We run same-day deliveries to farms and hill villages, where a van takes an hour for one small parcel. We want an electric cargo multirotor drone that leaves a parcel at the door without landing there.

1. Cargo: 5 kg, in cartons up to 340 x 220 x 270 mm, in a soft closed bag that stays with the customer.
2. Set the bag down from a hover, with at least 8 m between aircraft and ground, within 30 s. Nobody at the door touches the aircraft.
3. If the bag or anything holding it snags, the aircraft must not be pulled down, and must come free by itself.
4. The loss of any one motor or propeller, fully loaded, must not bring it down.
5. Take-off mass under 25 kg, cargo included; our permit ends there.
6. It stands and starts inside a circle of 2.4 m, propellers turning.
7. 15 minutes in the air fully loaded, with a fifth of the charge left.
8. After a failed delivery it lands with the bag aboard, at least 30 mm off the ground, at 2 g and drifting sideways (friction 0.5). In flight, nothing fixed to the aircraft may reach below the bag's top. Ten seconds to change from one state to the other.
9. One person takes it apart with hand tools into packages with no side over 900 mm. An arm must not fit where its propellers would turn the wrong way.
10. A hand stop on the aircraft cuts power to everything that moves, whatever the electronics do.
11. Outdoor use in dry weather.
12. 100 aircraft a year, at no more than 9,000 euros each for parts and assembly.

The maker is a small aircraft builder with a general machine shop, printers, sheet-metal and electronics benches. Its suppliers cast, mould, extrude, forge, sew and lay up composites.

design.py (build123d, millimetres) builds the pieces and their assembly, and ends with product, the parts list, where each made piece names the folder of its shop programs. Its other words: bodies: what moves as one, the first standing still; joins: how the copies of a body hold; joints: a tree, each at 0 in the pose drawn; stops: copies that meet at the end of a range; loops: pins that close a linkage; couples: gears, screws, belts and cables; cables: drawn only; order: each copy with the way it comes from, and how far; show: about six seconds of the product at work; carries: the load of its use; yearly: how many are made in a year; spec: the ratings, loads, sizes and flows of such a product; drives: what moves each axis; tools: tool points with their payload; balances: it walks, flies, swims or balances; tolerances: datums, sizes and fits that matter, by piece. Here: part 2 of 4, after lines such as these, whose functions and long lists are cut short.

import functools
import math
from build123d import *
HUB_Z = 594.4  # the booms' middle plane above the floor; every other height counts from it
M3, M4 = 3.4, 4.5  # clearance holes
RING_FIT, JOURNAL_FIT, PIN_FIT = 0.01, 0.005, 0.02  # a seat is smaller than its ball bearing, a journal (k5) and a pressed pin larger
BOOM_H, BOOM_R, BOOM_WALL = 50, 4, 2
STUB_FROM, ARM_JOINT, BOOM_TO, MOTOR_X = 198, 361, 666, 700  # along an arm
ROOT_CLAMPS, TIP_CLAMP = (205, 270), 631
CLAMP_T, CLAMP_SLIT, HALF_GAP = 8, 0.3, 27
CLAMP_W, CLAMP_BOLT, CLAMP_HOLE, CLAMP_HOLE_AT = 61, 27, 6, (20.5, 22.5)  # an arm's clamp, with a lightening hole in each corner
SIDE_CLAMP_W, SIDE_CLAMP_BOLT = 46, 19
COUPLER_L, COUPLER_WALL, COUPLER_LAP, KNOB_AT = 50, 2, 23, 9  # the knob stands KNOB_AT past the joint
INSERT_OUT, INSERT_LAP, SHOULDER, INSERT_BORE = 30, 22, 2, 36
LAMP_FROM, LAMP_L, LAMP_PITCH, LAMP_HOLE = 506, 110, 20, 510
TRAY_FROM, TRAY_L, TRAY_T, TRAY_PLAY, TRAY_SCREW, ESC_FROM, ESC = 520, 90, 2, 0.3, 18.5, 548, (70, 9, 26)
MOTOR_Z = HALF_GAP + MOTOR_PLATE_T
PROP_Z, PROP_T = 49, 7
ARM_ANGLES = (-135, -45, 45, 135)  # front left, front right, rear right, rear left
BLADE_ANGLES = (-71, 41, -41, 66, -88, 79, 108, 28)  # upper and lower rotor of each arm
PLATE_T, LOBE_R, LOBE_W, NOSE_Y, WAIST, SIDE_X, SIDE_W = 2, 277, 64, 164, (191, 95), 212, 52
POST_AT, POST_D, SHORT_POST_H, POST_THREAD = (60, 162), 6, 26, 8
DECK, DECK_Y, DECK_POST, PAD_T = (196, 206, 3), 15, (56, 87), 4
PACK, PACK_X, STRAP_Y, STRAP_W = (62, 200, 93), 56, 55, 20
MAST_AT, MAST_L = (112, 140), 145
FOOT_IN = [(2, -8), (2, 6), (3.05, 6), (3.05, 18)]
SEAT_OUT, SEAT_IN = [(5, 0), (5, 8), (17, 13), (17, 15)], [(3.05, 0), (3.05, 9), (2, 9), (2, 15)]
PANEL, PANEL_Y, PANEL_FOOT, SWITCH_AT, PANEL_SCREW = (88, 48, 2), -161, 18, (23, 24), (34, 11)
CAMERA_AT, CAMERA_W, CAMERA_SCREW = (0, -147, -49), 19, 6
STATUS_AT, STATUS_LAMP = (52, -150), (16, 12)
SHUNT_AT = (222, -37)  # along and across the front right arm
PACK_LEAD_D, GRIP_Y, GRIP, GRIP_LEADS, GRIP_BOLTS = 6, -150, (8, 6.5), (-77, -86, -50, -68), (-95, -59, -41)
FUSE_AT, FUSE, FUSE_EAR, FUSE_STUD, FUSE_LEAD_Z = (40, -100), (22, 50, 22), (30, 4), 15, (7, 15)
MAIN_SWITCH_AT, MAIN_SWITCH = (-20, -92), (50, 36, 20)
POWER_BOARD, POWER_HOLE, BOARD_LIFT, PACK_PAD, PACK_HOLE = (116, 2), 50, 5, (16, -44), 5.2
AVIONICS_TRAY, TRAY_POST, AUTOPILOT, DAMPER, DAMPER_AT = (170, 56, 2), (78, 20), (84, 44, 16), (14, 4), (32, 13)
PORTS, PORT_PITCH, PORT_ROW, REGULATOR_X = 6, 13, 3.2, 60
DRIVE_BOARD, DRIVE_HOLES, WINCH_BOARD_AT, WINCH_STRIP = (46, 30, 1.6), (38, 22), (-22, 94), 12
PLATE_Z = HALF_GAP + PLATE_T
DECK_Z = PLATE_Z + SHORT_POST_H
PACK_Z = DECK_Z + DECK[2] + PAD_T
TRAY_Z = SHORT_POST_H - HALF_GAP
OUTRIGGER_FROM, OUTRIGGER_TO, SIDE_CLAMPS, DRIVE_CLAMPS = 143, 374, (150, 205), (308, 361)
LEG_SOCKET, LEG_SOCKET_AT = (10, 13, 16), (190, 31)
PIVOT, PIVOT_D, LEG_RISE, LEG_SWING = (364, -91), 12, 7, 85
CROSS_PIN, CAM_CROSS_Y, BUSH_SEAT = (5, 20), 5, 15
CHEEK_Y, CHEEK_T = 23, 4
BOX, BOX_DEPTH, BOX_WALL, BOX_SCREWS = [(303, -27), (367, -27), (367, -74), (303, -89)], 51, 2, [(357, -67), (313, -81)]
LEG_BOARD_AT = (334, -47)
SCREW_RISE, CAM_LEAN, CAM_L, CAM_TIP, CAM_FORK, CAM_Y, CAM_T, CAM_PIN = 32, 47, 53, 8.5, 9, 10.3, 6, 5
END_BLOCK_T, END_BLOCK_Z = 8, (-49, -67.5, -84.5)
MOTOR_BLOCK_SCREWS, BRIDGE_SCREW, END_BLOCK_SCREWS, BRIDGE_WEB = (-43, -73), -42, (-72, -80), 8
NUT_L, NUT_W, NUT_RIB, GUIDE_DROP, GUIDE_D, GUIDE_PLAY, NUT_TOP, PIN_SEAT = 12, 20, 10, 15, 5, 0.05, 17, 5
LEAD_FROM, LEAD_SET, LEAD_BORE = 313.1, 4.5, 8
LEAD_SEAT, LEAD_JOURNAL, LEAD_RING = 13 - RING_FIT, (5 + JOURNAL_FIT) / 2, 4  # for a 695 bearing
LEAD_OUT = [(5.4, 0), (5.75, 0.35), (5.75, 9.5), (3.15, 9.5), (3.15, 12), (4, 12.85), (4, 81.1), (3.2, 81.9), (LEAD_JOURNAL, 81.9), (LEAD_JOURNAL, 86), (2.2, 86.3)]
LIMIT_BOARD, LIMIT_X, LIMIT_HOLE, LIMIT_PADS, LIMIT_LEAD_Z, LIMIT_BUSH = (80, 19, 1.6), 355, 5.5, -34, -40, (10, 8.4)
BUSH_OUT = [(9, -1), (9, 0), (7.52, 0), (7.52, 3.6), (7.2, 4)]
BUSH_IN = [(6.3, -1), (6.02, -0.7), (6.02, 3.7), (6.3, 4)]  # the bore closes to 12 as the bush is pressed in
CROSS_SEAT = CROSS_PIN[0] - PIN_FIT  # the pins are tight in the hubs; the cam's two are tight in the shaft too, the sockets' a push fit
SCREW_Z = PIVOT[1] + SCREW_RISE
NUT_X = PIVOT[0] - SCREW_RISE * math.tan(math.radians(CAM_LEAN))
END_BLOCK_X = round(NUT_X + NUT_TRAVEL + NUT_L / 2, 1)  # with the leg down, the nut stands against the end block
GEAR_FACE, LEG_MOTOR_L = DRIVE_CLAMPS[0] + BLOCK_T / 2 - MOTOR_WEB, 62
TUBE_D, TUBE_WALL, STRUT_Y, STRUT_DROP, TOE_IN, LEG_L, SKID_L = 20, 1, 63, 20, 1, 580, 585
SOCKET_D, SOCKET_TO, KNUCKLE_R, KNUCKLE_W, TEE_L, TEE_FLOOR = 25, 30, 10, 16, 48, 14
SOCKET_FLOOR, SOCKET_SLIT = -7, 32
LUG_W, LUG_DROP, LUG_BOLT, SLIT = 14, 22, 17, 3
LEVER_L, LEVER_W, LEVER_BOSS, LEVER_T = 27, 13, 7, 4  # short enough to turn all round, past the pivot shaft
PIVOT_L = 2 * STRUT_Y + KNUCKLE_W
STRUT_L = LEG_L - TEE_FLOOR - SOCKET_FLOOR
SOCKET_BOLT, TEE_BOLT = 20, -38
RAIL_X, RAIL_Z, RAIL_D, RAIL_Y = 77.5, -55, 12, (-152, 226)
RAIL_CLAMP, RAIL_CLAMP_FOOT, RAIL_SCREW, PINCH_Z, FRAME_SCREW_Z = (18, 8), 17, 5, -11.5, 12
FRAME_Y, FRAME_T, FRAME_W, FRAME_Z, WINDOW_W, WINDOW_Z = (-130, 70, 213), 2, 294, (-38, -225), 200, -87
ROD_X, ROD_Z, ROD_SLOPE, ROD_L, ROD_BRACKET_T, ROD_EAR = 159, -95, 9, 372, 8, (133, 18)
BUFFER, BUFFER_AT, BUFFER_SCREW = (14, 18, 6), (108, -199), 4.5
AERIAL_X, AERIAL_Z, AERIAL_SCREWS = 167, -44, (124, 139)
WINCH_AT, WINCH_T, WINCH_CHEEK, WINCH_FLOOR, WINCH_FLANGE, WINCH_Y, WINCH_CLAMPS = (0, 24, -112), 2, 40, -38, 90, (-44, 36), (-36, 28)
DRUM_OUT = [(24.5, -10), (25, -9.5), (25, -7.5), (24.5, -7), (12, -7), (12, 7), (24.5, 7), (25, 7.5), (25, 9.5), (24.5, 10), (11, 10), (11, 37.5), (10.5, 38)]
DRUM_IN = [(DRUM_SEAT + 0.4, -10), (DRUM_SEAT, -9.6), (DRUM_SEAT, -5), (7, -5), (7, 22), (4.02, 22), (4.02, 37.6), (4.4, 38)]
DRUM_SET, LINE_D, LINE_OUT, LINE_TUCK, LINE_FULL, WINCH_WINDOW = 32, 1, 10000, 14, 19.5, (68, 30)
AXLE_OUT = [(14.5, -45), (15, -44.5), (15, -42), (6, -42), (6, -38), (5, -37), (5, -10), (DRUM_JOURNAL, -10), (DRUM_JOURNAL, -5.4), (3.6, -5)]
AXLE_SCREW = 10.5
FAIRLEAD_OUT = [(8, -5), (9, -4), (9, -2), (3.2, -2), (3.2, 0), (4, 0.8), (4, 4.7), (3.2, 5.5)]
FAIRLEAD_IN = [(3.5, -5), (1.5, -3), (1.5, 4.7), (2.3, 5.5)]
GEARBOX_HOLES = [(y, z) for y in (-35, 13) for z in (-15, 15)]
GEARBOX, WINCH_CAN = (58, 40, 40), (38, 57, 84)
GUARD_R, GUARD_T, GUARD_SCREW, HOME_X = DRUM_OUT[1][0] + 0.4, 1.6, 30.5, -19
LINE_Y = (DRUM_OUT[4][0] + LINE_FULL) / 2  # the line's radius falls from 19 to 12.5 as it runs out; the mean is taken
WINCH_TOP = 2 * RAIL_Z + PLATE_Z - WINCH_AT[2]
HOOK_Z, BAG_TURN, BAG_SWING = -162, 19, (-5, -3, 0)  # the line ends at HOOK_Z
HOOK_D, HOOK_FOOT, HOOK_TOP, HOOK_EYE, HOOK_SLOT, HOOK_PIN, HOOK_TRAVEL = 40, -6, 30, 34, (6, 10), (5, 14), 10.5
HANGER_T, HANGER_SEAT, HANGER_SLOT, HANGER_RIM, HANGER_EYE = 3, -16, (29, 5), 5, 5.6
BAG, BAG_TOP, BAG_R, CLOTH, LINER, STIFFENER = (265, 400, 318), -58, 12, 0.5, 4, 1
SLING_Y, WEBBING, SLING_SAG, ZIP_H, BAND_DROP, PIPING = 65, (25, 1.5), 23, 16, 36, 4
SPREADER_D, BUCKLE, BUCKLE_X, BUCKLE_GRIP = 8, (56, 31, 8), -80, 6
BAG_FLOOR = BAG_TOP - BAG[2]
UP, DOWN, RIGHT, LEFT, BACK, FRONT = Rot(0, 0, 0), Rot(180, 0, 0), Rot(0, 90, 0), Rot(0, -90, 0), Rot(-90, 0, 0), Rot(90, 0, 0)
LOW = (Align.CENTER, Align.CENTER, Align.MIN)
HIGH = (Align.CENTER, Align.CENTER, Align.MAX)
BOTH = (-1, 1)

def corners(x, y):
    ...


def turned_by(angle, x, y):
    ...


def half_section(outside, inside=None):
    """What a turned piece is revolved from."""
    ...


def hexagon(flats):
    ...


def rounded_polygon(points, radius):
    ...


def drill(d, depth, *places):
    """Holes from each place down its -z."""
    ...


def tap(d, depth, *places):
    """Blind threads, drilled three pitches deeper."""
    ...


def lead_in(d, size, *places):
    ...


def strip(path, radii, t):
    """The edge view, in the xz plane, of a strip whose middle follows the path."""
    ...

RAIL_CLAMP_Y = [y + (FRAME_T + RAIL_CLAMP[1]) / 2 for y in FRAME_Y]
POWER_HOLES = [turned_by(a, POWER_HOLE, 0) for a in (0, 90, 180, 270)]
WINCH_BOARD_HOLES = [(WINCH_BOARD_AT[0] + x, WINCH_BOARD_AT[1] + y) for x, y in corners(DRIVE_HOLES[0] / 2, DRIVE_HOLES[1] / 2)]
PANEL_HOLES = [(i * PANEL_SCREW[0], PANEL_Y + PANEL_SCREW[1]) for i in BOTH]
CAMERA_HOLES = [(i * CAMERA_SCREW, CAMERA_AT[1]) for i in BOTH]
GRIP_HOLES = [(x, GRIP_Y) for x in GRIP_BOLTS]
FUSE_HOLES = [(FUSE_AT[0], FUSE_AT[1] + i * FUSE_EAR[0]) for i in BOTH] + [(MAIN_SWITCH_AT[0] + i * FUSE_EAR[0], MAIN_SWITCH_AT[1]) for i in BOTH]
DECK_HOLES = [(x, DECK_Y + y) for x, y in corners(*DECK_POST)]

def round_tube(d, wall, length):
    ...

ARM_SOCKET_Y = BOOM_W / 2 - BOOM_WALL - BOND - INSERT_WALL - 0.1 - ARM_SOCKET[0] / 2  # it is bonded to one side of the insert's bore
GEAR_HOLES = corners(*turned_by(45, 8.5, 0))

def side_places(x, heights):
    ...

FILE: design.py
def make_end_block():
    """The nut's stop with the leg down: it takes a load that would push the leg inward."""
    with BuildPart() as block:
        with BuildSketch(Plane.YZ) as face:
            with Locations((0, END_BLOCK_Z[2])):
                Rectangle(2 * CHEEK_Y, END_BLOCK_Z[1] - END_BLOCK_Z[2], align=(Align.CENTER, Align.MIN))
                Rectangle(2 * CAM_Y - 2, END_BLOCK_Z[0] - END_BLOCK_Z[2], align=(Align.CENTER, Align.MIN))  # passes between the cam's arms
            fillet([v for v in face.vertices() if abs(v.X) < CAM_Y], 3.2)
        extrude(amount=END_BLOCK_T)
        drill(LEAD_SEAT, LEAD_RING, Pos(0, 0, SCREW_Z) * LEFT)
        lead_in(LEAD_SEAT, 0.4, Pos(0, 0, SCREW_Z) * LEFT)
        drill(11, END_BLOCK_T, Pos(END_BLOCK_T, 0, SCREW_Z) * RIGHT)
        drill(GUIDE_D - PIN_FIT, END_BLOCK_T, Pos(END_BLOCK_T, 0, SCREW_Z - GUIDE_DROP) * RIGHT)
        tap(3, 8, *side_places(END_BLOCK_T / 2, END_BLOCK_SCREWS))
    return block.part


def make_lead_screw():
    """M8, with a collar for the gear motor's shaft and a journal for a 695 bearing."""
    with BuildPart() as screw:
        revolve(half_section(LEAD_OUT), Axis.Z)
        drill(4.02, LEAD_BORE, DOWN)
        drill(3, 6, Pos(6, 0, LEAD_SET) * RIGHT)
    return screw.part


def make_lead_nut():
    with BuildPart() as nut:
        with BuildSketch(Plane.YZ) as face:
            Rectangle(NUT_W, 13)
            with Locations((0, (NUT_TOP - GUIDE_DROP - GUIDE_D) / 2)):
                Rectangle(NUT_RIB, NUT_TOP + GUIDE_DROP + GUIDE_D)
            fillet([v for v in face.vertices() if abs(v.X) < NUT_RIB / 2 + 1 and abs(v.Y) < 7], 3.2)
        extrude(amount=NUT_L / 2, both=True)
        drill(8, NUT_L, Pos(NUT_L / 2, 0, 0) * RIGHT)
        drill(GUIDE_D + GUIDE_PLAY, NUT_L, Pos(NUT_L / 2, 0, -GUIDE_DROP) * RIGHT)
        drill(CAM_PIN - PIN_FIT, PIN_SEAT, Pos(0, NUT_W / 2, 0) * BACK, Pos(0, -NUT_W / 2, 0) * FRONT)
        drill(4.1, 2, Pos(0, 0, NUT_TOP))  # for the limit magnet
    return nut.part


def make_leg_cam():
    """A forked lever on the pivot; the nut's two pins run in its slots."""
    with BuildPart() as cam:
        with BuildSketch(Plane.XZ) as lever:
            with BuildLine():
                Polyline((KNUCKLE_R, 0), (CAM_TIP, CAM_L), (-CAM_TIP, CAM_L), (-KNUCKLE_R, 0))
                ThreePointArc((-KNUCKLE_R, 0), (0, -KNUCKLE_R), (KNUCKLE_R, 0))
            make_face()
            with Locations((0, CAM_L)):
                SlotCenterToCenter(2 * (CAM_L - SCREW_RISE + 0.5), CAM_PIN + 0.08, rotation=90, mode=Mode.SUBTRACT)
            chamfer(lever.vertices().group_by(Axis.Y)[-1], 0.8)
        extrude(amount=CAM_Y + CAM_T, both=True)
        with BuildSketch(Plane.YZ):
            with Locations((0, CAM_FORK)):
                RectangleRounded(2 * CAM_Y, 2 * CAM_L, 4.2, align=(Align.CENTER, Align.MIN))
        extrude(amount=KNUCKLE_R, both=True, mode=Mode.SUBTRACT)
        Cylinder(CAM_FORK - 0.5, 2 * (CHEEK_Y - 1.1), rotation=(90, 0, 0))
        drill(PIVOT_D, 2 * CHEEK_Y, Pos(0, CHEEK_Y, 0) * BACK)
        drill(CROSS_SEAT, 3 * KNUCKLE_R, *[Pos(KNUCKLE_R + 1, i * CAM_CROSS_Y, 0) * RIGHT for i in BOTH])
    return cam.part


def make_pivot_bush():
    with BuildPart() as bush:
        revolve(half_section(BUSH_OUT, BUSH_IN), Axis.Z)
    return bush.part


PIVOT_OUT = [(5.4, -PIVOT_L / 2), (5.98, 0.6 - PIVOT_L / 2), (5.98, PIVOT_L / 2 - 0.6), (5.4, PIVOT_L / 2)]
PIVOT_PINS = [(i * y, angle, d) for y, angle, d in ((CAM_CROSS_Y, CAM_LEAN - LEG_RISE, CROSS_SEAT), (STRUT_Y, 0, CROSS_PIN[0])) for i in BOTH]  # place, angle and size of each pin hole


def make_pivot_shaft():
    """The two middle holes are reamed through shaft and cam together, and these stay a marked pair."""
    with BuildPart() as shaft:
        revolve(half_section(PIVOT_OUT), Axis.Z)
        for z, angle, d in PIVOT_PINS:
            drill(d, 2 * PIVOT_D, Rot(0, 0, angle) * Pos(PIVOT_D, 0, z) * RIGHT)
    return shaft.part


def make_drive_box(side):
    """Open toward the cheek at y = 0. side: -1 in front of it, 1 behind."""
    outline = Plane.XZ * rounded_polygon(BOX, 3)
    room = offset(outline, -BOX_WALL)
    with BuildPart() as box:
        extrude(outline, BOX_DEPTH, dir=(0, side, 0))
        chamfer(box.faces().sort_by(Axis.Y)[-(side > 0)].edges(), 1)
        extrude(room, BOX_DEPTH - BOX_WALL, dir=(0, side, 0), mode=Mode.SUBTRACT)
        with Locations(*[Pos(x, side * BOX_DEPTH / 2, z) * BACK for x, z in BOX_SCREWS]):
            Cylinder(3.5, BOX_DEPTH)
            Cylinder(M3 / 2, BOX_DEPTH, mode=Mode.SUBTRACT)
        with BuildSketch(Plane.YZ.offset(BOX[0][0])):  # for the leads
            with Locations((side * 17, LEG_BOARD_AT[1] - 3)):
                RectangleRounded(20, 30, 4)
        extrude(amount=BOX_WALL, mode=Mode.SUBTRACT)
    return box.part


def make_front_box():
    return make_drive_box(-1)


def make_rear_box():
    return make_drive_box(1)


# ---------------------------------------------------------------- legs

def socket_section(d, width, length):
    """A strut's socket across x, with a rib above or below it."""
    with BuildSketch() as section:
        with Locations(Rot(0, 0, -90)):
            Circle(d / 2)
        with Locations((0, length / 2)):
            Rectangle(width, abs(length))
        fillet([v for v in section.vertices() if abs(math.hypot(v.X, v.Y) - d / 2) < 0.01 and abs(v.X) > 1], 4.5)
    return Plane.YZ * section.sketch


def make_strut_socket(side):
    """The pivot passes through the origin, 1 degree off square, so that the struts close in."""
    with BuildPart() as socket:
        extrude(Pos(-KNUCKLE_R, 0, -STRUT_DROP) * socket_section(SOCKET_D + 1, KNUCKLE_W, STRUT_DROP + KNUCKLE_R), 2 * KNUCKLE_R)
        fillet(socket.edges().filter_by(Axis.Y).group_by(Axis.Z)[-1], KNUCKLE_R - 2)
        extrude(Pos(KNUCKLE_R, 0, -STRUT_DROP) * socket_section(SOCKET_D, LUG_W, -LUG_DROP), SOCKET_TO - KNUCKLE_R)
        mouth = Pos(SOCKET_TO, 0, -STRUT_DROP) * RIGHT
        with BuildSketch(Plane.XY.offset(-STRUT_DROP)):
            with Locations((SOCKET_TO, 0)):
                SlotOverall(2 * SOCKET_SLIT, SLIT)
        extrude(amount=-LUG_DROP, mode=Mode.SUBTRACT)
        drill(TUBE_D + 0.04, SOCKET_TO - SOCKET_FLOOR, mouth)  # the strut stands on its floor
        lead_in(TUBE_D + 0.04, 0.5, mouth)
        bolt = Pos(SOCKET_BOLT, -LUG_W / 2, -STRUT_DROP - LUG_BOLT) * FRONT
        drill(4, LUG_W, bolt)  # the bolt is fast in the far lug, so that only its lever turns
        drill(M4, LUG_W / 2, bolt)
        drill(PIVOT_D, 2 * KNUCKLE_W, Rot(0, 0, side * TOE_IN) * Pos(0, KNUCKLE_W, 0) * BACK)
        drill(CROSS_SEAT, 3 * KNUCKLE_R, Rot(0, 0, side * TOE_IN) * Pos(KNUCKLE_R + 1, 0, 0) * RIGHT)
    return socket.part


def make_front_socket():
    return make_strut_socket(-1)


def make_rear_socket():
    return make_strut_socket(1)


def make_skid_tee(side):
    """Its lug stands to the side, so that the lever turns above sleeve and skid."""
    r = SOCKET_D / 2
    with BuildPart() as tee:
        with BuildSketch(Plane.XZ):
            Circle(r)
            Rectangle(TEE_FLOOR, SOCKET_D, align=(Align.MAX, Align.CENTER))
        extrude(amount=r, both=True)
        extrude(Pos(-TEE_L, 0, 0) * FRONT * socket_section(SOCKET_D, LUG_W, -LUG_DROP), TEE_L - TEE_FLOOR)
        mouth = Pos(-TEE_L, 0, 0) * LEFT
        drill(TUBE_D + 0.04, TEE_L - TEE_FLOOR, mouth)
        lead_in(TUBE_D + 0.04, 0.5, mouth)
        with BuildSketch(Plane.XZ):
            with Locations((-TEE_L, 0)):
                SlotOverall(2 * (TEE_L - TEE_FLOOR - 3), SLIT)
        extrude(amount=-LUG_DROP, mode=Mode.SUBTRACT)
        bolt = Pos(TEE_BOLT, LUG_BOLT, LUG_W / 2)
        drill(4, LUG_W, bolt)
        drill(M4, LUG_W / 2, bolt)
        drill(TUBE_D + 0.1, 2 * SOCKET_D, Rot(0, 0, side * TOE_IN) * Pos(0, SOCKET_D, 0) * BACK)
    return tee.part


def make_front_tee():
    return make_skid_tee(-1)


def make_rear_tee():
    return make_skid_tee(1)


def make_clamp_lever():
    """The nut of a clamp bolt, with a handle along +y."""
    with BuildPart() as lever:
        with BuildSketch(Plane.XY.offset(LEVER_BOSS)):
            with Locations((0, LEVER_L / 2)):
                SlotCenterToCenter(LEVER_L, LEVER_W, rotation=90)
            with Locations((0, LEVER_L / 2 + 4)):
                SlotOverall(16, 5, rotation=90, mode=Mode.SUBTRACT)
        extrude(amount=LEVER_T)
        Cylinder(4, LEVER_BOSS, align=LOW)
        drill(4, LEVER_BOSS + LEVER_T, DOWN)
    return lever.part


def make_strut():
    return round_tube(TUBE_D, TUBE_WALL, STRUT_L)


def make_skid():
    return round_tube(TUBE_D, TUBE_WALL, SKID_L)


# ---------------------------------------------------------------- cradle

ROD_CLAMP_Y = [y - (FRAME_T + ROD_BRACKET_T) / 2 for y in FRAME_Y]
ROD_CLAMP_Z = [ROD_Z - (y - ROD_CLAMP_Y[0]) * math.tan(math.radians(ROD_SLOPE)) for y in ROD_CLAMP_Y]
BUFFER_HOLES = [(i * BUFFER_AT[0], BUFFER_AT[1] + j * BUFFER_SCREW) for i, j in corners(1, 1)]


def make_rail():
    return round_tube(RAIL_D, 1, RAIL_Y[1] - RAIL_Y[0])


def make_side_rod():
    return round_tube(RAIL_D, 1, ROD_L)


def make_rail_clamp():
    top = -PLATE_Z - RAIL_Z
    with BuildPart() as clamp:
        with BuildSketch(Plane.XZ) as face:
            with Locations((0, (top - RAIL_CLAMP_FOOT) / 2)):
                RectangleRounded(RAIL_CLAMP[0], top + RAIL_CLAMP_FOOT, 1)
            Circle(RAIL_D / 2 + 0.02, mode=Mode.SUBTRACT)
            Rectangle(2, RAIL_CLAMP_FOOT, align=(Align.CENTER, Align.MAX), mode=Mode.SUBTRACT)
        extrude(amount=RAIL_CLAMP[1] / 2, both=True)
        drill(3, RAIL_CLAMP[1], Pos(0, RAIL_CLAMP[1] / 2, FRAME_SCREW_Z) * BACK)
        tap(3, 8, *[Pos(i * RAIL_SCREW, 0, top) for i in BOTH])
        drill(3, RAIL_CLAMP[0], Pos(RAIL_CLAMP[0] / 2, 0, PINCH_Z) * RIGHT)
        drill(M3, RAIL_CLAMP[0] / 2, Pos(RAIL_CLAMP[0] / 2, 0, PINCH_Z) * RIGHT)
    return clamp.part


def make_cradle_frame(number):
    top, bottom = FRAME_Z
    with BuildPart() as frame:
        with BuildSketch():
            with Locations((0, (top + bottom) / 2)):
                RectangleRounded(FRAME_W, top - bottom, 2)
            if number < 2:
                with Locations((0, WINDOW_Z)):
                    RectangleRounded(WINDOW_W, top - bottom, 2, align=(Align.CENTER, Align.MAX), mode=Mode.SUBTRACT)
            else:
                with Locations((0, -102)):
                    Circle(19, mode=Mode.SUBTRACT)
                with Locations((-53, -95), (-53, -106)):
                    Circle(3, mode=Mode.SUBTRACT)
            with Locations(*[(i * (FRAME_W / 2 - 7), bottom + 12) for i in BOTH]):
                SlotOverall(13, 4, rotation=90, mode=Mode.SUBTRACT)
            with Locations((RAIL_X, RAIL_Z), (-RAIL_X, RAIL_Z)):  # 12 mm payload rails, 155 apart
                Circle(RAIL_D / 2 + 0.1, mode=Mode.SUBTRACT)
            with Locations(*[(i * RAIL_X, RAIL_Z + FRAME_SCREW_Z) for i in BOTH], *[(x, ROD_CLAMP_Z[number] + z) for x, z in corners(*ROD_EAR)],
                           *(BUFFER_HOLES, [], [(x, AERIAL_Z) for x in AERIAL_SCREWS])[number]):
                Circle(M3 / 2, mode=Mode.SUBTRACT)
        extrude(amount=FRAME_T)
    return frame.part


def make_front_frame():
    return make_cradle_frame(0)


def make_middle_frame():
    return make_cradle_frame(1)


def make_rear_frame():
    return make_cradle_frame(2)


def make_rod_bracket():
    edge, (ear_x, ear_z) = FRAME_W / 2, ROD_EAR
    with BuildPart() as bracket:
        with BuildSketch():
            with Locations(((edge + ear_x - 4.5) / 2, 0)):
                RectangleRounded(edge - ear_x + 4.5, 2 * ear_z + 8, 2)
            with Locations((edge - 6, 0)):
                RectangleRounded(40, 2 * ear_z - 8, 3.5, align=(Align.MAX, Align.CENTER), mode=Mode.SUBTRACT)
            with Locations((ear_x, ear_z), (ear_x, -ear_z)):
                Circle(1.5, mode=Mode.SUBTRACT)
        extrude(amount=ROD_BRACKET_T / 2, both=True)
        drill(M3, 6, Pos(edge, 0, 0) * RIGHT)
    return bracket.part


def make_rod_clamp():
    back = FRAME_W / 2 - ROD_X
    with BuildPart() as clamp:
        with BuildSketch() as face:
            with Locations((back, 0)):
                Rectangle(9 - back, 22, align=(Align.MIN, Align.CENTER))
            fillet(face.vertices().group_by(Axis.X)[-1], 5)
            Circle(RAIL_D / 2 + 0.05, mode=Mode.SUBTRACT)
        extrude(amount=5, both=True)
        drill(3, -back, Pos(back, 0, 0) * LEFT)
    return clamp.part


def make_bag_buffer():
    with BuildPart() as buffer:
        with BuildSketch():
            RectangleRounded(*BUFFER[:2], 1.5)
            with Locations((0, BUFFER_SCREW), (0, -BUFFER_SCREW)):
                Circle(1.5, mode=Mode.SUBTRACT)
        extrude(amount=BUFFER[2])
    return buffer.part


def make_aerial_bracket():
    with BuildPart() as bracket:
        with BuildSketch() as face:
            with Locations((AERIAL_SCREWS[0] - 5, 0)):
                Rectangle(AERIAL_X - AERIAL_SCREWS[0] + 12, 14, align=(Align.MIN, Align.CENTER))
            fillet(face.vertices().group_by(Axis.X)[-1], 5)
            with Locations((AERIAL_X, 0)):
                Circle(3.25, mode=Mode.SUBTRACT)  # SMA bulkhead
        extrude(amount=3, both=True)
        tap(3, 9, *[Pos(x, 7, 0) * BACK for x in AERIAL_SCREWS])
    return bracket.part


# ---------------------------------------------------------------- winch

WINCH_HALF = [(WINCH_CHEEK + WINCH_T / 2, WINCH_FLOOR - WINCH_T / 2), (WINCH_CHEEK + WINCH_T / 2, WINCH_TOP - WINCH_T / 2), (WINCH_FLANGE, WINCH_TOP - WINCH_T / 2)]
WINCH_PATH = [(-x, z) for x, z in WINCH_HALF[::-1]] + WINCH_HALF
WINCH_HOLES = [(i * RAIL_X + j * RAIL_SCREW, y) for y in WINCH_CLAMPS for i, j in corners(1, 1)]


def make_winch_frame():
    face = WINCH_CHEEK + WINCH_T
    with BuildPart() as frame:
        extrude(Pos(0, WINCH_Y[0], 0) * strip(WINCH_PATH, [WINCH_T] * 4, WINCH_T), WINCH_Y[1] - WINCH_Y[0], dir=(0, 1, 0))
        drill(M3, WINCH_T, *[Pos(x, y, WINCH_TOP) for x, y in WINCH_HOLES])
        with Locations(*[(i * WINCH_WINDOW[0], sum(WINCH_CLAMPS) / 2, WINCH_TOP) for i in BOTH]):
            Cylinder(WINCH_WINDOW[1] / 2, WINCH_T, align=HIGH, mode=Mode.SUBTRACT)
        drill(14, WINCH_T, Pos(face, 0, 0) * RIGHT)
        drill(M4, WINCH_T, *[Pos(face, y, z) * RIGHT for y, z in GEARBOX_HOLES])
        drill(8, WINCH_T, *[Pos(-face, y, z) * LEFT for y, z in GEARBOX_HOLES])  # for the driver
        drill(12.2, WINCH_T, Pos(-face, 0, 0) * LEFT)
        drill(M3, WINCH_T, *[Pos(-face, 0, i * AXLE_SCREW) * LEFT for i in BOTH])
        drill(8.2, WINCH_T, *[Pos(x, LINE_Y, WINCH_FLOOR) for x in (0, HOME_X)])
        drill(M3, WINCH_T, *[Pos(0, i * GUARD_SCREW, WINCH_FLOOR) for i in BOTH])
    return frame.part


def make_line_guard():
    """A hood that passes closer to the drum's flanges than the line is thick, so that slack line stays on."""
    with BuildPart() as guard:
        with BuildSketch(Plane.YZ):
            for radius, mode in ((GUARD_R + GUARD_T, Mode.ADD), (GUARD_R, Mode.SUBTRACT)):
                Circle(radius, mode=mode)
                Rectangle(2 * radius, -WINCH_FLOOR, align=(Align.CENTER, Align.MAX), mode=mode)
        extrude(amount=DRUM_OUT[9][1], both=True)
        with Locations(*[(0, i * GUARD_SCREW, WINCH_FLOOR) for i in BOTH]):
            Box(8, 8, 11, align=LOW)
        drill(2.3, 9, *[Pos(0, i * GUARD_SCREW, WINCH_FLOOR) * DOWN for i in BOTH])
    return guard.part


def make_drum():
    with BuildPart() as drum:
        revolve(half_section(DRUM_OUT, DRUM_IN), Axis.Z)
        drill(4, 12, Pos(0, 12, DRUM_SET) * BACK)
        drill(2, 3, Pos(0, LINE_TUCK, DRUM_OUT[0][1]) * DOWN)  # the line's end is tucked in here without a knot and laid across the barrel: ten spare turns, wound back over it, pinch it, and it can still run off
    return drum.part


def make_drum_axle():
    with BuildPart() as axle:
        revolve(half_section(AXLE_OUT), Axis.Z)
        drill(M3, 3, *[Pos(i * AXLE_SCREW, 0, AXLE_OUT[2][1]) for i in BOTH])
    return axle.part


def make_fairlead():
    with BuildPart() as fairlead:
        revolve(half_section(FAIRLEAD_OUT, FAIRLEAD_IN), Axis.Z)
    return fairlead.part


def make_hanger():
    """It stays with the bag: the slings run through its closed slots, and the release pin through its eye."""
    end = SLING_Y + HANGER_SLOT[0] / 2 + HANGER_RIM
    half = [(8, 8), (end, HANGER_SEAT + HANGER_SLOT[1] + HANGER_RIM), (end, HANGER_SEAT - HANGER_RIM)]
    with BuildPart() as hanger:
        with BuildSketch():
            add(rounded_polygon(half + [(-x, y) for x, y in half[::-1]], 3))
            with Locations((0, HANGER_SEAT + 4)):
                SlotOverall(84, 8, mode=Mode.SUBTRACT)
            with Locations(*[(i * SLING_Y, HANGER_SEAT + HANGER_SLOT[1] / 2) for i in BOTH]):
                RectangleRounded(*HANGER_SLOT, 1.5, mode=Mode.SUBTRACT)
            with Locations((0, (HOOK_PIN[0] - HANGER_EYE) / 2)):
                Circle(HANGER_EYE / 2, mode=Mode.SUBTRACT)
        extrude(amount=HANGER_T)
    return hanger.part


# ---------------------------------------------------------------- bag

BAG_PATH = [(i * (BAG[0] - CLOTH) / 2, z) for i, z in ((-1, BAG_TOP), (-1, BAG_FLOOR + CLOTH / 2), (1, BAG_FLOOR + CLOTH / 2), (1, BAG_TOP))]
SLING_X = (BAG[0] + WEBBING[1]) / 2
SLING_EDGE, SLING_APEX = BAG_TOP + 3, HANGER_SEAT + 1.3
SLING_SLOPE = math.degrees(math.atan2(SLING_APEX - SLING_EDGE, SLING_X))
BUCKLE_Z = SLING_APEX + BUCKLE_X * math.tan(math.radians(SLING_SLOPE))
SLING_ENDS = [(BUCKLE_X + x, BUCKLE_Z + z) for i in BOTH for x, z in [turned_by(SLING_SLOPE, i * (BUCKLE[0] / 2 - BUCKLE_GRIP), 0)]]
SLING_PATH = [SLING_ENDS[0], (-SLING_X, SLING_EDGE), (-SLING_X, BAG_FLOOR - 3), (0, BAG_FLOOR - SLING_SAG), (SLING_X, BAG_FLOOR - 3), (SLING_X, SLING_EDGE),
              (0, SLING_APEX), SLING_ENDS[1]]
SLING_RADII = [4, 4, 600, 4, 4, 5]
LINER_H = BAG[2] - BAG_R - 2


def flat_panel(width, height, thickness, radius=0):
    """A panel that hangs down from its top edge, with round lower corners."""
    with BuildPart() as panel:
        with BuildSketch() as outline:
            Rectangle(width, height, align=(Align.CENTER, Align.MAX))
            if radius:
                fillet(outline.vertices().group_by(Axis.Y)[0], radius)
        extrude(amount=thickness)
    return panel.part


def make_bag_shell():
    with BuildPart() as shell:
        extrude(strip(BAG_PATH, [BAG_R - CLOTH] * 2, CLOTH), BAG[1] / 2, both=True)
    return shell.part


def make_bag_end():
    return flat_panel(BAG[0], BAG[2], CLOTH, BAG_R)


def make_bag_lid():
    return flat_panel(BAG[0], BAG[1], CLOTH)


def make_side_liner():
    return flat_panel(BAG[1] - 2 * LINER - 1, LINER_H - SPREADER_D, LINER)


def make_end_liner():
    return flat_panel(BAG[0] - 2 * CLOTH - 1, LINER_H, LINER)


def make_floor_stiffener():
    return flat_panel(BAG[0] - 2 * BAG_R, BAG[1] - 2, STIFFENER)


def make_bag_band():
    return flat_panel(BAG[0] - 2 * PIPING - 1, *WEBBING)


def make_zip_flap():
    return flat_panel(BAG[0] - 2 * PIPING - 1, ZIP_H, 2 * WEBBING[1])


def make_sling():
    with BuildPart() as sling:
        extrude(strip(SLING_PATH, SLING_RADII, WEBBING[1]), WEBBING[0] / 2, both=True)
    return sling.part


def make_spreader():
    """Sewn under the lid at each sling, it keeps the bag's top edges apart and lifts with the lid."""
    return round_tube(SPREADER_D, 1, BAG[0] - 2 * CLOTH)


def make_buckle():
    """Both halves, snapped together; opened, it clears the bag's mouth."""
    length, width, height = BUCKLE
    with BuildPart() as buckle:
        Box(length, width, height)
        fillet(buckle.edges().filter_by(Axis.Z), 2)
        with Locations(*[(i * length / 2, 0, WEBBING[1] / 2) for i in BOTH]):
            Box(2 * BUCKLE_GRIP, WEBBING[0] + 0.4, height, align=HIGH, mode=Mode.SUBTRACT)
        with Locations(*[(0, i * width / 2, 0) for i in BOTH]):
            Box(14, 5, height, mode=Mode.SUBTRACT)  # where finger and thumb press
    return buckle.part


def make_end_piping():
    x, low = (BAG[0] - PIPING) / 2, PIPING / 2 - BAG[2]
    with BuildPart() as piping:
        with BuildLine() as path:
            FilletPolyline((-x, 0), (-x, low), (x, low), (x, 0), radius=BAG_R - PIPING / 2)
        with BuildSketch(Plane((-x, 0, 0), z_dir=(0, 1, 0))):
            Circle(PIPING / 2)
        sweep(path=path.line)
    return piping.part


def make_floor_piping():
    with BuildPart() as piping:
        Cylinder(PIPING / 2, BAG[1])
    return piping.part


def make_zip():
    """Runs along the lid's long edge."""
    with BuildPart() as chain:
        Box(8, BAG[1], 1.5, align=LOW)
    return chain.part


# ---------------------------------------------------------------- bought units

def make_module(length, width, height, radius=1.5):
    """A cased or sleeved electronic unit."""
    with BuildPart() as unit:
        Box(length, width, height, align=LOW)
        fillet(unit.edges(), radius)
    return unit.part


def make_autopilot():
    length, width, height = AUTOPILOT
    with BuildPart() as case:
        add(make_module(length, width, height, 2))
        with Locations(*[(0, y, height / 2 + z) for y, z in corners(width / 2, PORT_ROW)]):
            with GridLocations(PORT_PITCH, 1, PORTS, 1):
                Box(11, 2, 4.5, mode=Mode.SUBTRACT)  # JST-GH sockets
    return case.part

def make_speed_controller():
    with BuildPart() as unit:
        Box(ESC[0], ESC[2], ESC[1], align=LOW)
        with Locations((0, 0, ESC[1])):
            with GridLocations(1, 4, 1, 6):
                Box(ESC[0] - 14, 2, 4, mode=Mode.SUBTRACT)  # fins
    return unit.part


def make_battery():
    width, length, height = PACK
    with BuildPart() as pack:
        Box(width, length, height, align=LOW)
        fillet(pack.edges(), 6)
        with BuildSketch(Plane.XZ.offset(length / 2)):  # the gauge's cover
            add(rounded_polygon([(-22, 8), (22, 8), (9, height - 7), (-9, height - 7)], 3))
        extrude(amount=3)
        with BuildSketch(Plane.XZ.offset(length / 2)):  # a rib on each side of it
            for i in BOTH:
                with Locations((i * 19, height * 0.66)):
                    SlotOverall(height / 2, 3, rotation=90 + 9 * i)
        extrude(amount=1.5)
        drill(7, 1, Pos(0, -length / 2 - 3, height - 18) * FRONT)
        drill(3, 1, *[Pos(0, -length / 2 - 3, height - 32 - 7 * k) * FRONT for k in range(5)])
    return pack.part


def strap_loop(grow):
    under = DECK[2] + PAD_T
    with BuildSketch(Plane.XZ) as loop:
        with Locations((0, (PACK[2] - under) / 2)):
            Rectangle(PACK[0] + 2 * grow, PACK[2] + under + 2 * grow)
        fillet(loop.vertices().group_by(Axis.Y)[-1], 6 + grow)
        fillet(loop.vertices().group_by(Axis.Y)[0], 1 + grow)
    return loop.sketch


def make_battery_strap():
    with BuildPart() as strap:
        extrude(strap_loop(1.5), STRAP_W / 2, both=True)
        extrude(strap_loop(0), STRAP_W / 2, both=True, mode=Mode.SUBTRACT)
    return strap.part


def make_pack_plug():
    """A mated pair of AS150 bullet plugs."""
    with BuildPart() as plug:
        revolve(half_section([(4, -28), (5.5, -16), (5.5, -0.4), (5, 0), (5.5, 0.4), (5.5, 16), (4, 28)], [(3.05, -28), (3.05, 28)]), Axis.Z)
    return plug.part


def make_socket(length, width, height):
    """A keyed socket whose mouth, 8 deep, looks up from z = 0."""
    with BuildPart() as socket:
        Box(length, width, height, align=HIGH)
        fillet(socket.edges().filter_by(Axis.Z), 1.5)
        extrude(plug_section(length, width), -8, mode=Mode.SUBTRACT)
    return socket.part


def plug_section(length, width):
    with BuildSketch() as section:
        Rectangle(length - 3, width - 3)
        chamfer(section.vertices().group_by(Axis.X)[0], 2.5)
    return section.sketch


def make_plug(length, width, height):
    with BuildPart() as plug:
        Box(length, width, height, align=LOW)
        chamfer(plug.edges().group_by(Axis.Z)[-1], 1)
        extrude(plug_section(length + 0.04, width + 0.04), -8)
    return plug.part


def make_cable_bush(hole, bore, length):
    r = hole / 2
    with BuildPart() as bush:
        revolve(half_section([(r - 0.3, -length), (r + 0.02, 0.5 - length), (r + 0.02, 0), (r + 1, 0), (r + 1, 1)], [(bore / 2, -length), (bore / 2, 1)]), Axis.Z)
    return bush.part


def make_fuse_holder():
    """The leads come in from -x, onto two studs under the cover."""
    width, length, height = FUSE
    with BuildPart() as holder:
        add(make_module(width, length, height, 2))
        with BuildSketch():
            SlotCenterToCenter(2 * FUSE_EAR[0], 10, rotation=90)
        extrude(amount=FUSE_EAR[1])
        drill(M3, FUSE_EAR[1], *[Pos(0, i * FUSE_EAR[0], FUSE_EAR[1]) for i in BOTH])
        drill(PACK_LEAD_D + 1, 4, *[Pos(-width / 2, i * FUSE_STUD, z) * LEFT for i in BOTH for z in FUSE_LEAD_Z])
    return holder.part


def make_main_switch():
    with BuildPart() as switch:
        add(make_module(*MAIN_SWITCH, 2))
        with BuildSketch():
            SlotCenterToCenter(2 * FUSE_EAR[0], 10)
        extrude(amount=FUSE_EAR[1])
        drill(M3, FUSE_EAR[1], *[Pos(i * FUSE_EAR[0], 0, FUSE_EAR[1]) for i in BOTH])
    return switch.part


def make_shunt_socket():
    """Its flange lies on the lower plate at z = 0, between the thread for its nut and that for the plug."""
    with BuildPart() as socket:
        revolve(half_section([(4, -14), (4, -8), (6, -8), (6, 0), (7.5, 0), (7.5, 2), (6, 2), (6, 8)]), Axis.Z)
    return socket.part


def make_shunt_plug():
    with BuildPart() as plug:
        Cylinder(9, 13, align=LOW)
        fillet(plug.edges().sort_by(Axis.Z)[-1], 5)
        drill(12, 8, DOWN)
    return plug.part


def make_home_switch():
    """Its head lies under the winch's floor, with the sensing face down."""
    with BuildPart() as switch:
        Cylinder(4, 22, align=LOW)
        extrude(hexagon(11), -3)
    return switch.part


def make_release_hook():
    """Cell, receiver and actuator are inside; the pin crosses the slot in its foot."""
    r, (d, length) = HOOK_D / 2, HOOK_PIN
    with BuildPart() as hook:
        revolve(half_section([(r - 2, HOOK_FOOT), (r, HOOK_FOOT + 2), (r, HOOK_TOP - 1), (r - 1, HOOK_TOP), (4, HOOK_TOP), (4, HOOK_EYE)]), Axis.Z)
        with Locations((0, 0, HOOK_SLOT[1])):
            Box(HOOK_SLOT[0], HOOK_D, HOOK_TOP, align=HIGH, mode=Mode.SUBTRACT)
        drill(d + 0.1, length + HOOK_TRAVEL, Pos(-length / 2, 0, 0) * LEFT)
    return hook.part


def make_video_transmitter():
    with BuildPart() as unit:
        add(make_module(26, 30, 10))
        with Locations(Pos(0, -15, 5) * FRONT):  # its aerial
            Cylinder(2, 35, align=LOW)
            with Locations((0, 0, 35)):
                Cylinder(4.5, 18, align=LOW)
    return unit.part


def make_wound_line():
    with BuildPart() as line:
        revolve(half_section([(LINE_FULL, z) for _, z in DRUM_OUT[4:6]], DRUM_OUT[4:6]), Axis.Z)
    return line.part


def make_antenna():
    with BuildPart() as antenna:
        Cylinder(29, 11, align=LOW)
        fillet(antenna.edges().sort_by(Axis.Z)[-1], 7)
        fillet(antenna.edges().sort_by(Axis.Z)[0], 2)
    return antenna.part


def make_aerial():
    with BuildPart() as aerial:
        revolve(half_section([(4, -92), (5, -91), (5.5, -40), (6.5, -38), (6.5, -18), (5, -16), (5, -3), (3.175, -3), (3.175, 9)]), Axis.Z)
    return aerial.part


def make_camera():
    with BuildPart() as camera:
        Box(CAMERA_W, 18, CAMERA_W)
        chamfer(camera.edges().filter_by(Axis.Y), 1.5)
        with Locations(Pos(0, -9, 0) * FRONT):
            Cylinder(7, 11, align=LOW)
        drill(10, 1, Pos(0, -20, 0) * FRONT)
        drill(2, 4, Pos(CAMERA_W / 2, 0, 0) * RIGHT, Pos(-CAMERA_W / 2, 0, 0) * LEFT)
    return camera.part


def make_lamp_strip():
    with BuildPart() as lamps:
        Box(LAMP_L, 8, 1, align=LOW)
        with GridLocations(LAMP_PITCH, 1, 6, 1):
            Box(5, 5, 3, align=LOW)
    return lamps.part


def make_status_lamp():
    d, height = STATUS_LAMP
    with BuildPart() as lamp:
        Cylinder(d / 2, height, align=LOW)
        fillet(lamp.edges().sort_by(Axis.Z)[-1], d / 2 - 2)
    return lamp.part


def make_toggle_switch():
    with BuildPart() as switch:
        with Locations((0, 0, -PANEL[2])):
            Box(13, 8, 10, align=HIGH)
            Box(10, 0.8, 15.1, align=HIGH)
            Cylinder(3, 7, align=LOW)
        with Locations((0, 0, 5)):
            Cone(1.35, 1.65, 9.7, align=LOW)
    return switch.part


def make_leg_motor():
    end = -LEG_MOTOR_L
    with BuildPart() as motor:
        revolve(half_section([(4, end - 2), (4, end), (10, end), (10.95, end + 1), (10.95, -20), (11, -20), (11, 0), (6, 0), (6, 2)],
                             [(0, end - 2), (0, -6), (2.03, -6), (2.03, 2)]), Axis.Z)
        drill(2.5, 4, *[Pos(x, y, 0) for x, y in GEAR_HOLES])
    return motor.part


def make_motor_output(d, inside, out, flat_l, flat):
    """A gear motor's shaft, with its flat toward +x."""
    with BuildPart() as shaft:
        with Locations((0, 0, -inside)):
            Cylinder(d / 2, inside + out, align=LOW)
        chamfer(shaft.edges().filter_by(GeomType.CIRCLE), 0.3)
        with Locations((flat, 0, out)):
            Box(d, d, flat_l, align=HIGH, mode=Mode.SUBTRACT)
    return shaft.part


def make_winch_motor():
    with BuildPart() as motor:
        with BuildSketch():
            with Locations((-11, 0)):
                RectangleRounded(*GEARBOX[:2], 3)
        extrude(amount=-GEARBOX[2])
        Cylinder(6.5, 1, align=LOW)
        with Locations(Pos(-40, 0, -GEARBOX[2] / 2) * LEFT):
            Cylinder(WINCH_CAN[0] / 2, WINCH_CAN[1], align=LOW)
            Cylinder(WINCH_CAN[0] / 2 - 2, WINCH_CAN[2], align=LOW)  # the cap over brake and encoder
        drill(8.1, 31, Pos(0, 0, 1))
        drill(4, 6, *[Pos(x, y, 0) for x, y in GEARBOX_HOLES])
    return motor.part


# ---------------------------------------------------------------- standard parts

@functools.cache
def make_cap_screw(d, length):
    head, key = {2: (3.8, 1.5), 2.5: (4.5, 2), 3: (5.5, 2.5), 4: (7, 3)}[d]
    with BuildPart() as screw:
        revolve(half_section([(0.38 * d, -length), (d / 2, 0.12 * d - length), (d / 2, 0), (head / 2, 0), (head / 2, 0.9 * d), (head / 2 - 0.1 * d, d)]), Axis.Z)
        extrude(Pos(0, 0, d) * hexagon(key), -0.55 * d, mode=Mode.SUBTRACT)
    return screw.part


@functools.cache
def make_button_screw(d, length):
    head, height, key = 1.9 * d, 0.55 * d, {3: 2, 4: 2.5}[d]
    with BuildPart() as screw:
        with BuildSketch(Plane.XZ):
            with BuildLine():
                Polyline((0.4 * d, height), (0, height), (0, -length), (0.38 * d, -length), (d / 2, 0.12 * d - length), (d / 2, 0), (head / 2, 0), (head / 2, 0.08 * d))
                RadiusArc((head / 2, 0.08 * d), (0.4 * d, height), -d)
            make_face()
        revolve(axis=Axis.Z)
        extrude(Pos(0, 0, height) * hexagon(key), -0.33 * d, mode=Mode.SUBTRACT)
    return screw.part


@functools.cache
def make_set_screw(d, length):
    with BuildPart() as screw:
        revolve(half_section([(0.38 * d, -length), (d / 2, 0.12 * d - length), (d / 2, 0)]), Axis.Z)
        extrude(hexagon(d / 2), -0.6 * d, mode=Mode.SUBTRACT)
    return screw.part


def make_tapping_screw(length):
    with BuildPart() as screw:
        revolve(half_section([(0.3, -length), (1.45, 2.3 - length), (1.45, 0), (2.75, 0), (2.75, 1.4), (1.8, 2.4)]), Axis.Z)
    return screw.part


@functools.cache
def make_nut(d, flats, height, collar=0):
    with BuildPart() as nut:
        extrude(hexagon(flats), height)
        if collar:
            Cylinder(flats / 2 - 0.15, collar, align=LOW)
        drill(d, height + collar, DOWN)
    return nut.part


def make_ring(bore, outside, width):
    return round_tube(outside, (outside - bore) / 2, width)


def make_pin(d, length):
    with BuildPart() as pin:
        Cylinder(d / 2, length, align=LOW)
        chamfer(pin.edges().filter_by(GeomType.CIRCLE), d / 10 if length > d else 0.2)
    return pin.part


def make_circlip():
    """DIN 471 12 x 1, on a groove of 11.5."""
    with BuildPart() as ring:
        with BuildSketch():
            with Locations((0, 0.36)):
                Circle(7.2)
            with Locations((-3.35, -3.45), (3.35, -3.45)):
                Rectangle(3.4, 9, align=(Align.CENTER, Align.MAX))
            Circle(9.05, mode=Mode.INTERSECT)
            Circle(5.75, mode=Mode.SUBTRACT)
            Rectangle(3.3, 12, align=(Align.CENTER, Align.MAX), mode=Mode.SUBTRACT)
            with Locations((-3.35, -6.55), (3.35, -6.55)):
                Circle(0.85, mode=Mode.SUBTRACT)
        extrude(amount=1)
    return ring.part


# ---------------------------------------------------------------- where each copy goes

CORE = Pos(0, 0, HUB_Z)
ARMS = [CORE * Rot(0, 0, angle) for angle in ARM_ANGLES]
SIDES = [CORE, CORE * Rot(0, 0, 180)]  # right, left
JOINTS = [arm * Pos(ARM_JOINT, 0, 0) for arm in ARMS]
HANDS = (1, -1, 1, -1)  # the side of each joint's key pin
KNOB_SEATS = [joint * flip * Pos(KNOB_AT, 0, BOOM_H / 2 + COUPLER_WALL) for joint in JOINTS for flip in (UP, DOWN)]
ROOTS = [arm * Pos(x, 0, 0) for arm in ARMS for x in ROOT_CLAMPS]
SIDE_ROOTS = [side * Pos(x, 0, 0) for side in SIDES for x in SIDE_CLAMPS]
ARM_SOCKETS = [joint * Pos(INSERT_OUT, ARM_SOCKET_Y, 0) * RIGHT * Rot(0, 0, 90) for joint in JOINTS[:4]]
TIPS = [arm * Pos(MOTOR_X, 0, 0) for arm in ARMS]
PODS = [tip * flip for tip in TIPS for flip in (UP, DOWN)]
MOTORS = [pod * Pos(0, 0, MOTOR_Z) for pod in PODS]
ROTORS = [motor * Rot(0, 0, (BLADE_ANGLES[m] - ARM_ANGLES[m // 2]) * (-1) ** m) for m, motor in enumerate(MOTORS)]
PROPS = [rotor * Pos(0, 0, PROP_Z + PROP_T / 2) * (UP, DOWN)[m % 2] for m, rotor in enumerate(ROTORS)]
LEGS = [side * Pos(PIVOT[0], 0, PIVOT[1]) * Rot(0, -LEG_RISE, 0) for side in SIDES]
SOCKETS = [leg * Pos(0, i * STRUT_Y, 0) * Rot(0, 0, -i * TOE_IN) for leg in LEGS for i in BOTH]
SKID_X = LEG_L * math.cos(math.radians(TOE_IN))
TEES = [socket * Pos(LEG_L, 0, -STRUT_DROP) for socket in SOCKETS]
LUGS = [lug for s, t in zip(SOCKETS, TEES) for lug in (s * Pos(SOCKET_BOLT, 0, -STRUT_DROP - LUG_BOLT) * FRONT, t * Pos(TEE_BOLT, LUG_BOLT, 0) * Rot(0, 0, 180))]
CAMS = [side * Pos(PIVOT[0], 0, PIVOT[1]) * Rot(0, -CAM_LEAN, 0) for side in SIDES]
LEADS = [side * Pos(0, 0, SCREW_Z) * RIGHT for side in SIDES]  # z runs along the lead screw, x points down
NUTS = [side * Pos(NUT_X, 0, SCREW_Z) for side in SIDES]
CHEEKS = [(side, i) for side in SIDES for i in BOTH]
CHEEK_FACE, END_FACE = CHEEK_Y + CHEEK_T, END_BLOCK_X + END_BLOCK_T
LOWER, UNDER = CORE * Pos(0, 0, -HALF_GAP), CORE * Pos(0, 0, -PLATE_Z)  # the lower plate's two faces
LEG_BOARDS = [side * Pos(LEG_BOARD_AT[0], -CHEEK_FACE - BOARD_LIFT, LEG_BOARD_AT[1]) * FRONT for side in SIDES]
WINCH_BOARD = LOWER * Pos(*WINCH_BOARD_AT, BOARD_LIFT)
POWER = LOWER * Pos(0, 0, BOARD_LIFT)
LIMITS = [side * Pos(LIMIT_X, 0, -HALF_GAP - BRIDGE_WEB) * DOWN for side in SIDES]
TRAY_TOP = CORE * Pos(0, 0, TRAY_Z + AVIONICS_TRAY[2])
PANEL_AT = LOWER * Pos(0, PANEL_Y, 0) * Rot(0, 0, 90)
SHUNT = ARMS[1] * Pos(*SHUNT_AT, -PLATE_Z) * DOWN
LEG_SOCKETS = [side * Pos(*LEG_SOCKET_AT, LEG_SOCKET[0] / 2 - HALF_GAP) * RIGHT for side in SIDES]
MAST = CORE * Pos(*MAST_AT, PLATE_Z)
SEAT = MAST * Pos(0, 0, FOOT_IN[1][1] + MAST_L - SEAT_IN[1][1])
WINCH = CORE * Pos(*WINCH_AT)
WINCH_DRIVE = WINCH * Pos(WINCH_CHEEK + WINCH_T, 0, 0) * LEFT * Rot(0, 0, 90)
DRUM = WINCH * RIGHT
RAIL_CLAMPS = ([CORE * Pos(i * RAIL_X, y, RAIL_Z) * Rot(0, 0, 90 - 90 * i) for y in RAIL_CLAMP_Y for i in BOTH]
               + [CORE * Pos(i * RAIL_X, WINCH_AT[1] + y, RAIL_Z) * DOWN * Rot(0, 0, 90 - 90 * i) for y in WINCH_CLAMPS for i in BOTH])
FRAMES = [CORE * Pos(0, y + FRAME_T / 2, 0) * FRONT for y in FRAME_Y]  # z = 0 is the rear face
ROD_BRACKETS = [CORE * Pos(0, y, z) * Rot(0, 0, 90 - 90 * i) for i in BOTH for y, z in zip(ROD_CLAMP_Y, ROD_CLAMP_Z)]
ROD_CLAMPS = [CORE * Pos(i * ROD_X, y, z) * Rot(-ROD_SLOPE, 0, 0) * Rot(0, 0, 90 - 90 * i) * FRONT for i in BOTH for y, z in zip(ROD_CLAMP_Y, ROD_CLAMP_Z)]
AERIAL = CORE * Pos(0, FRAME_Y[2] - FRAME_T / 2 - 7, AERIAL_Z)
LINE_END = CORE * Pos(0, WINCH_AT[1] + LINE_Y, HOOK_Z)
LOAD = LINE_END * Rot(0, 0, BAG_TURN) * Rot(*BAG_SWING) * Pos(0, 0, -HOOK_EYE)
BAG_ENDS = [LOAD * Rot(0, 0, angle) * Pos(0, -BAG[1] / 2, BAG_TOP) * FRONT for angle in (0, 180)]
PIPING_IN = BAG_R - (BAG_R + PIPING / 2) * math.sqrt(0.5)
GRIP_Z = HALF_GAP - GRIP[1]
# The four pack leads: where each leaves its pack, its plug and the plug's direction
PACK_LEADS = [((-46, -58), (-78, -130, 138), (-0.25, -0.55, -0.8)), ((-62, -55), (-102, -146, 104), (0, -0.4, -0.92)),
              ((42, -58), (4, -142, 82), (-0.6, -0.4, -0.7)), ((60, -55), (-6, -158, 92), (-0.52, -0.36, -0.78))]


def on_cheek(side, i, x, z, out=0):
    """A place on a cheek's outer face, looking outward."""
    return side * Pos(x, i * (CHEEK_FACE + out), z) * (BACK if i > 0 else FRONT)


def spread(frames, points, z=0, way=UP):
    return [frame * Pos(x, y, z) * way for frame in frames for x, y in points]


def lifted(frames, *heights):
    return [frame * Pos(0, 0, z) for frame in frames for z in heights]


BOLTS, SIDE_BOLTS = ([(0, i * y) for i in BOTH] for y in (CLAMP_BOLT, SIDE_CLAMP_BOLT))
DRIVE_SCREWS = corners(DRIVE_HOLES[0] / 2, DRIVE_HOLES[1] / 2)
TIP_CLAMPS = [arm * Pos(TIP_CLAMP, 0, 0) for arm in ARMS]
HANG_CLAMPS = [side * Pos(x, 0, 0) for side in SIDES for x in DRIVE_CLAMPS]
PLACES = {
    # centre
    "Lower plate": [UNDER],
    "Upper plate": lifted([CORE], HALF_GAP),
    "Post": spread([LOWER], corners(*POST_AT)),
    "Short post": spread([LOWER], corners(*TRAY_POST)) + spread([CORE], DECK_HOLES, PLATE_Z),
    "Post screw": (spread([UNDER], corners(*POST_AT) + corners(*TRAY_POST), 0, DOWN) + spread([TRAY_TOP], corners(*TRAY_POST))
                   + spread([CORE], DECK_HOLES, HALF_GAP, DOWN) + spread([CORE], corners(*POST_AT), PLATE_Z) + spread([CORE], DECK_HOLES, DECK_Z + DECK[2])),
    "Battery deck": [CORE * Pos(0, DECK_Y, DECK_Z)],
    "Grip pad": spread([CORE], [(i * PACK_X, DECK_Y) for i in BOTH], PACK_Z - PAD_T),
    "Battery": spread([CORE], [(i * PACK_X, DECK_Y) for i in BOTH], PACK_Z),
    "Battery strap": spread([CORE * Pos(0, DECK_Y, 0)], corners(PACK_X, STRAP_Y), PACK_Z),
    "Plus plug": [CORE * Location(Plane(at, z_dir=way)) for _, at, way in PACK_LEADS[0::2]],
    "Minus plug": [CORE * Location(Plane(at, z_dir=way)) for _, at, way in PACK_LEADS[1::2]],
    "Cord grip": [CORE * Pos(0, GRIP_Y, GRIP_Z) * flip for flip in (UP, DOWN)],
    "Grip bolt": spread([CORE], GRIP_HOLES, PLATE_Z),
    "Grip nut": spread([CORE], GRIP_HOLES, GRIP_Z - GRIP[1], DOWN),
    "Main fuse": [LOWER * Pos(*FUSE_AT, 0)],
    "Main switch": [LOWER * Pos(*MAIN_SWITCH_AT, 0)],
    "Fuse screw": spread([LOWER], FUSE_HOLES, FUSE_EAR[1]),
    "Shunt socket": [SHUNT],
    "Shunt nut": [SHUNT * Pos(0, 0, -PLATE_T) * DOWN],
    "Shunt plug": lifted([SHUNT], 2),
    "Power board": [POWER],
    "Drive board": LEG_BOARDS,
    "Winch board": [WINCH_BOARD],
    "Board spacer": spread(LEG_BOARDS + [WINCH_BOARD], DRIVE_SCREWS, -BOARD_LIFT) + spread([LOWER], POWER_HOLES),
    "Board bolt": spread([WINCH_BOARD], DRIVE_SCREWS, DRIVE_BOARD[2]) + spread([POWER], POWER_HOLES, POWER_BOARD[1]),
    "Board nut": spread([UNDER], WINCH_BOARD_HOLES + POWER_HOLES + FUSE_HOLES, 0, DOWN),
    "Avionics tray": lifted([CORE], TRAY_Z),
    "Damper": spread([TRAY_TOP], corners(*DAMPER_AT)),
    "Autopilot": lifted([TRAY_TOP], DAMPER[1]),
    "Logic regulator": spread([TRAY_TOP], [(i * REGULATOR_X, 0) for i in BOTH]),
    "Drive regulator": [on_cheek(side, 1, *LEG_BOARD_AT) for side in SIDES] + [LOWER * Pos(48, WINCH_BOARD_AT[1], 0)],
    "Switch panel": [PANEL_AT],
    "Switch": [PANEL_AT * Pos(0, i * SWITCH_AT[0], SWITCH_AT[1]) * LEFT for i in BOTH],
    "Switch nut": [PANEL_AT * Pos(0, i * SWITCH_AT[0], SWITCH_AT[1]) * LEFT for i in BOTH],
    "Status lamp": [CORE * Pos(*STATUS_AT, HALF_GAP) * DOWN],
    "Panel screw": spread([LOWER], PANEL_HOLES, PANEL[2]),
    "Panel nut": spread([UNDER], PANEL_HOLES, 0, DOWN),
    "Camera bracket": [CORE * Pos(*CAMERA_AT)],
    "Camera": [CORE * Pos(*CAMERA_AT)],
    "Camera screw": [CORE * Pos(*CAMERA_AT) * way * Pos(0, 0, CAMERA_W / 2 + 3.5) for way in (LEFT, RIGHT)],
    "Camera bracket screw": spread([LOWER], CAMERA_HOLES, PANEL[2]),
    "Mast foot": [MAST],
    "Mast nut": [MAST * Pos(0, 0, -PLATE_T) * DOWN],
    "Mast": lifted([MAST], FOOT_IN[1][1]),
    "Antenna seat": [SEAT],
    "Satellite antenna": lifted([SEAT], SEAT_OUT[-1][1]),
    # booms
    "Boom clamp": ROOTS + [clamp * flip for clamp in TIP_CLAMPS for flip in (UP, DOWN)],
    "Clamp foot": [root * DOWN for root in ROOTS],
    "Side clamp": SIDE_ROOTS,
    "Side clamp foot": [root * DOWN for root in SIDE_ROOTS],
    "Root bolt": spread(ROOTS, BOLTS, PLATE_Z) + spread(SIDE_ROOTS, SIDE_BOLTS, PLATE_Z),
    "Foot screw": spread(ROOTS, BOLTS, -PLATE_Z, DOWN) + spread(SIDE_ROOTS, SIDE_BOLTS, -PLATE_Z, DOWN),
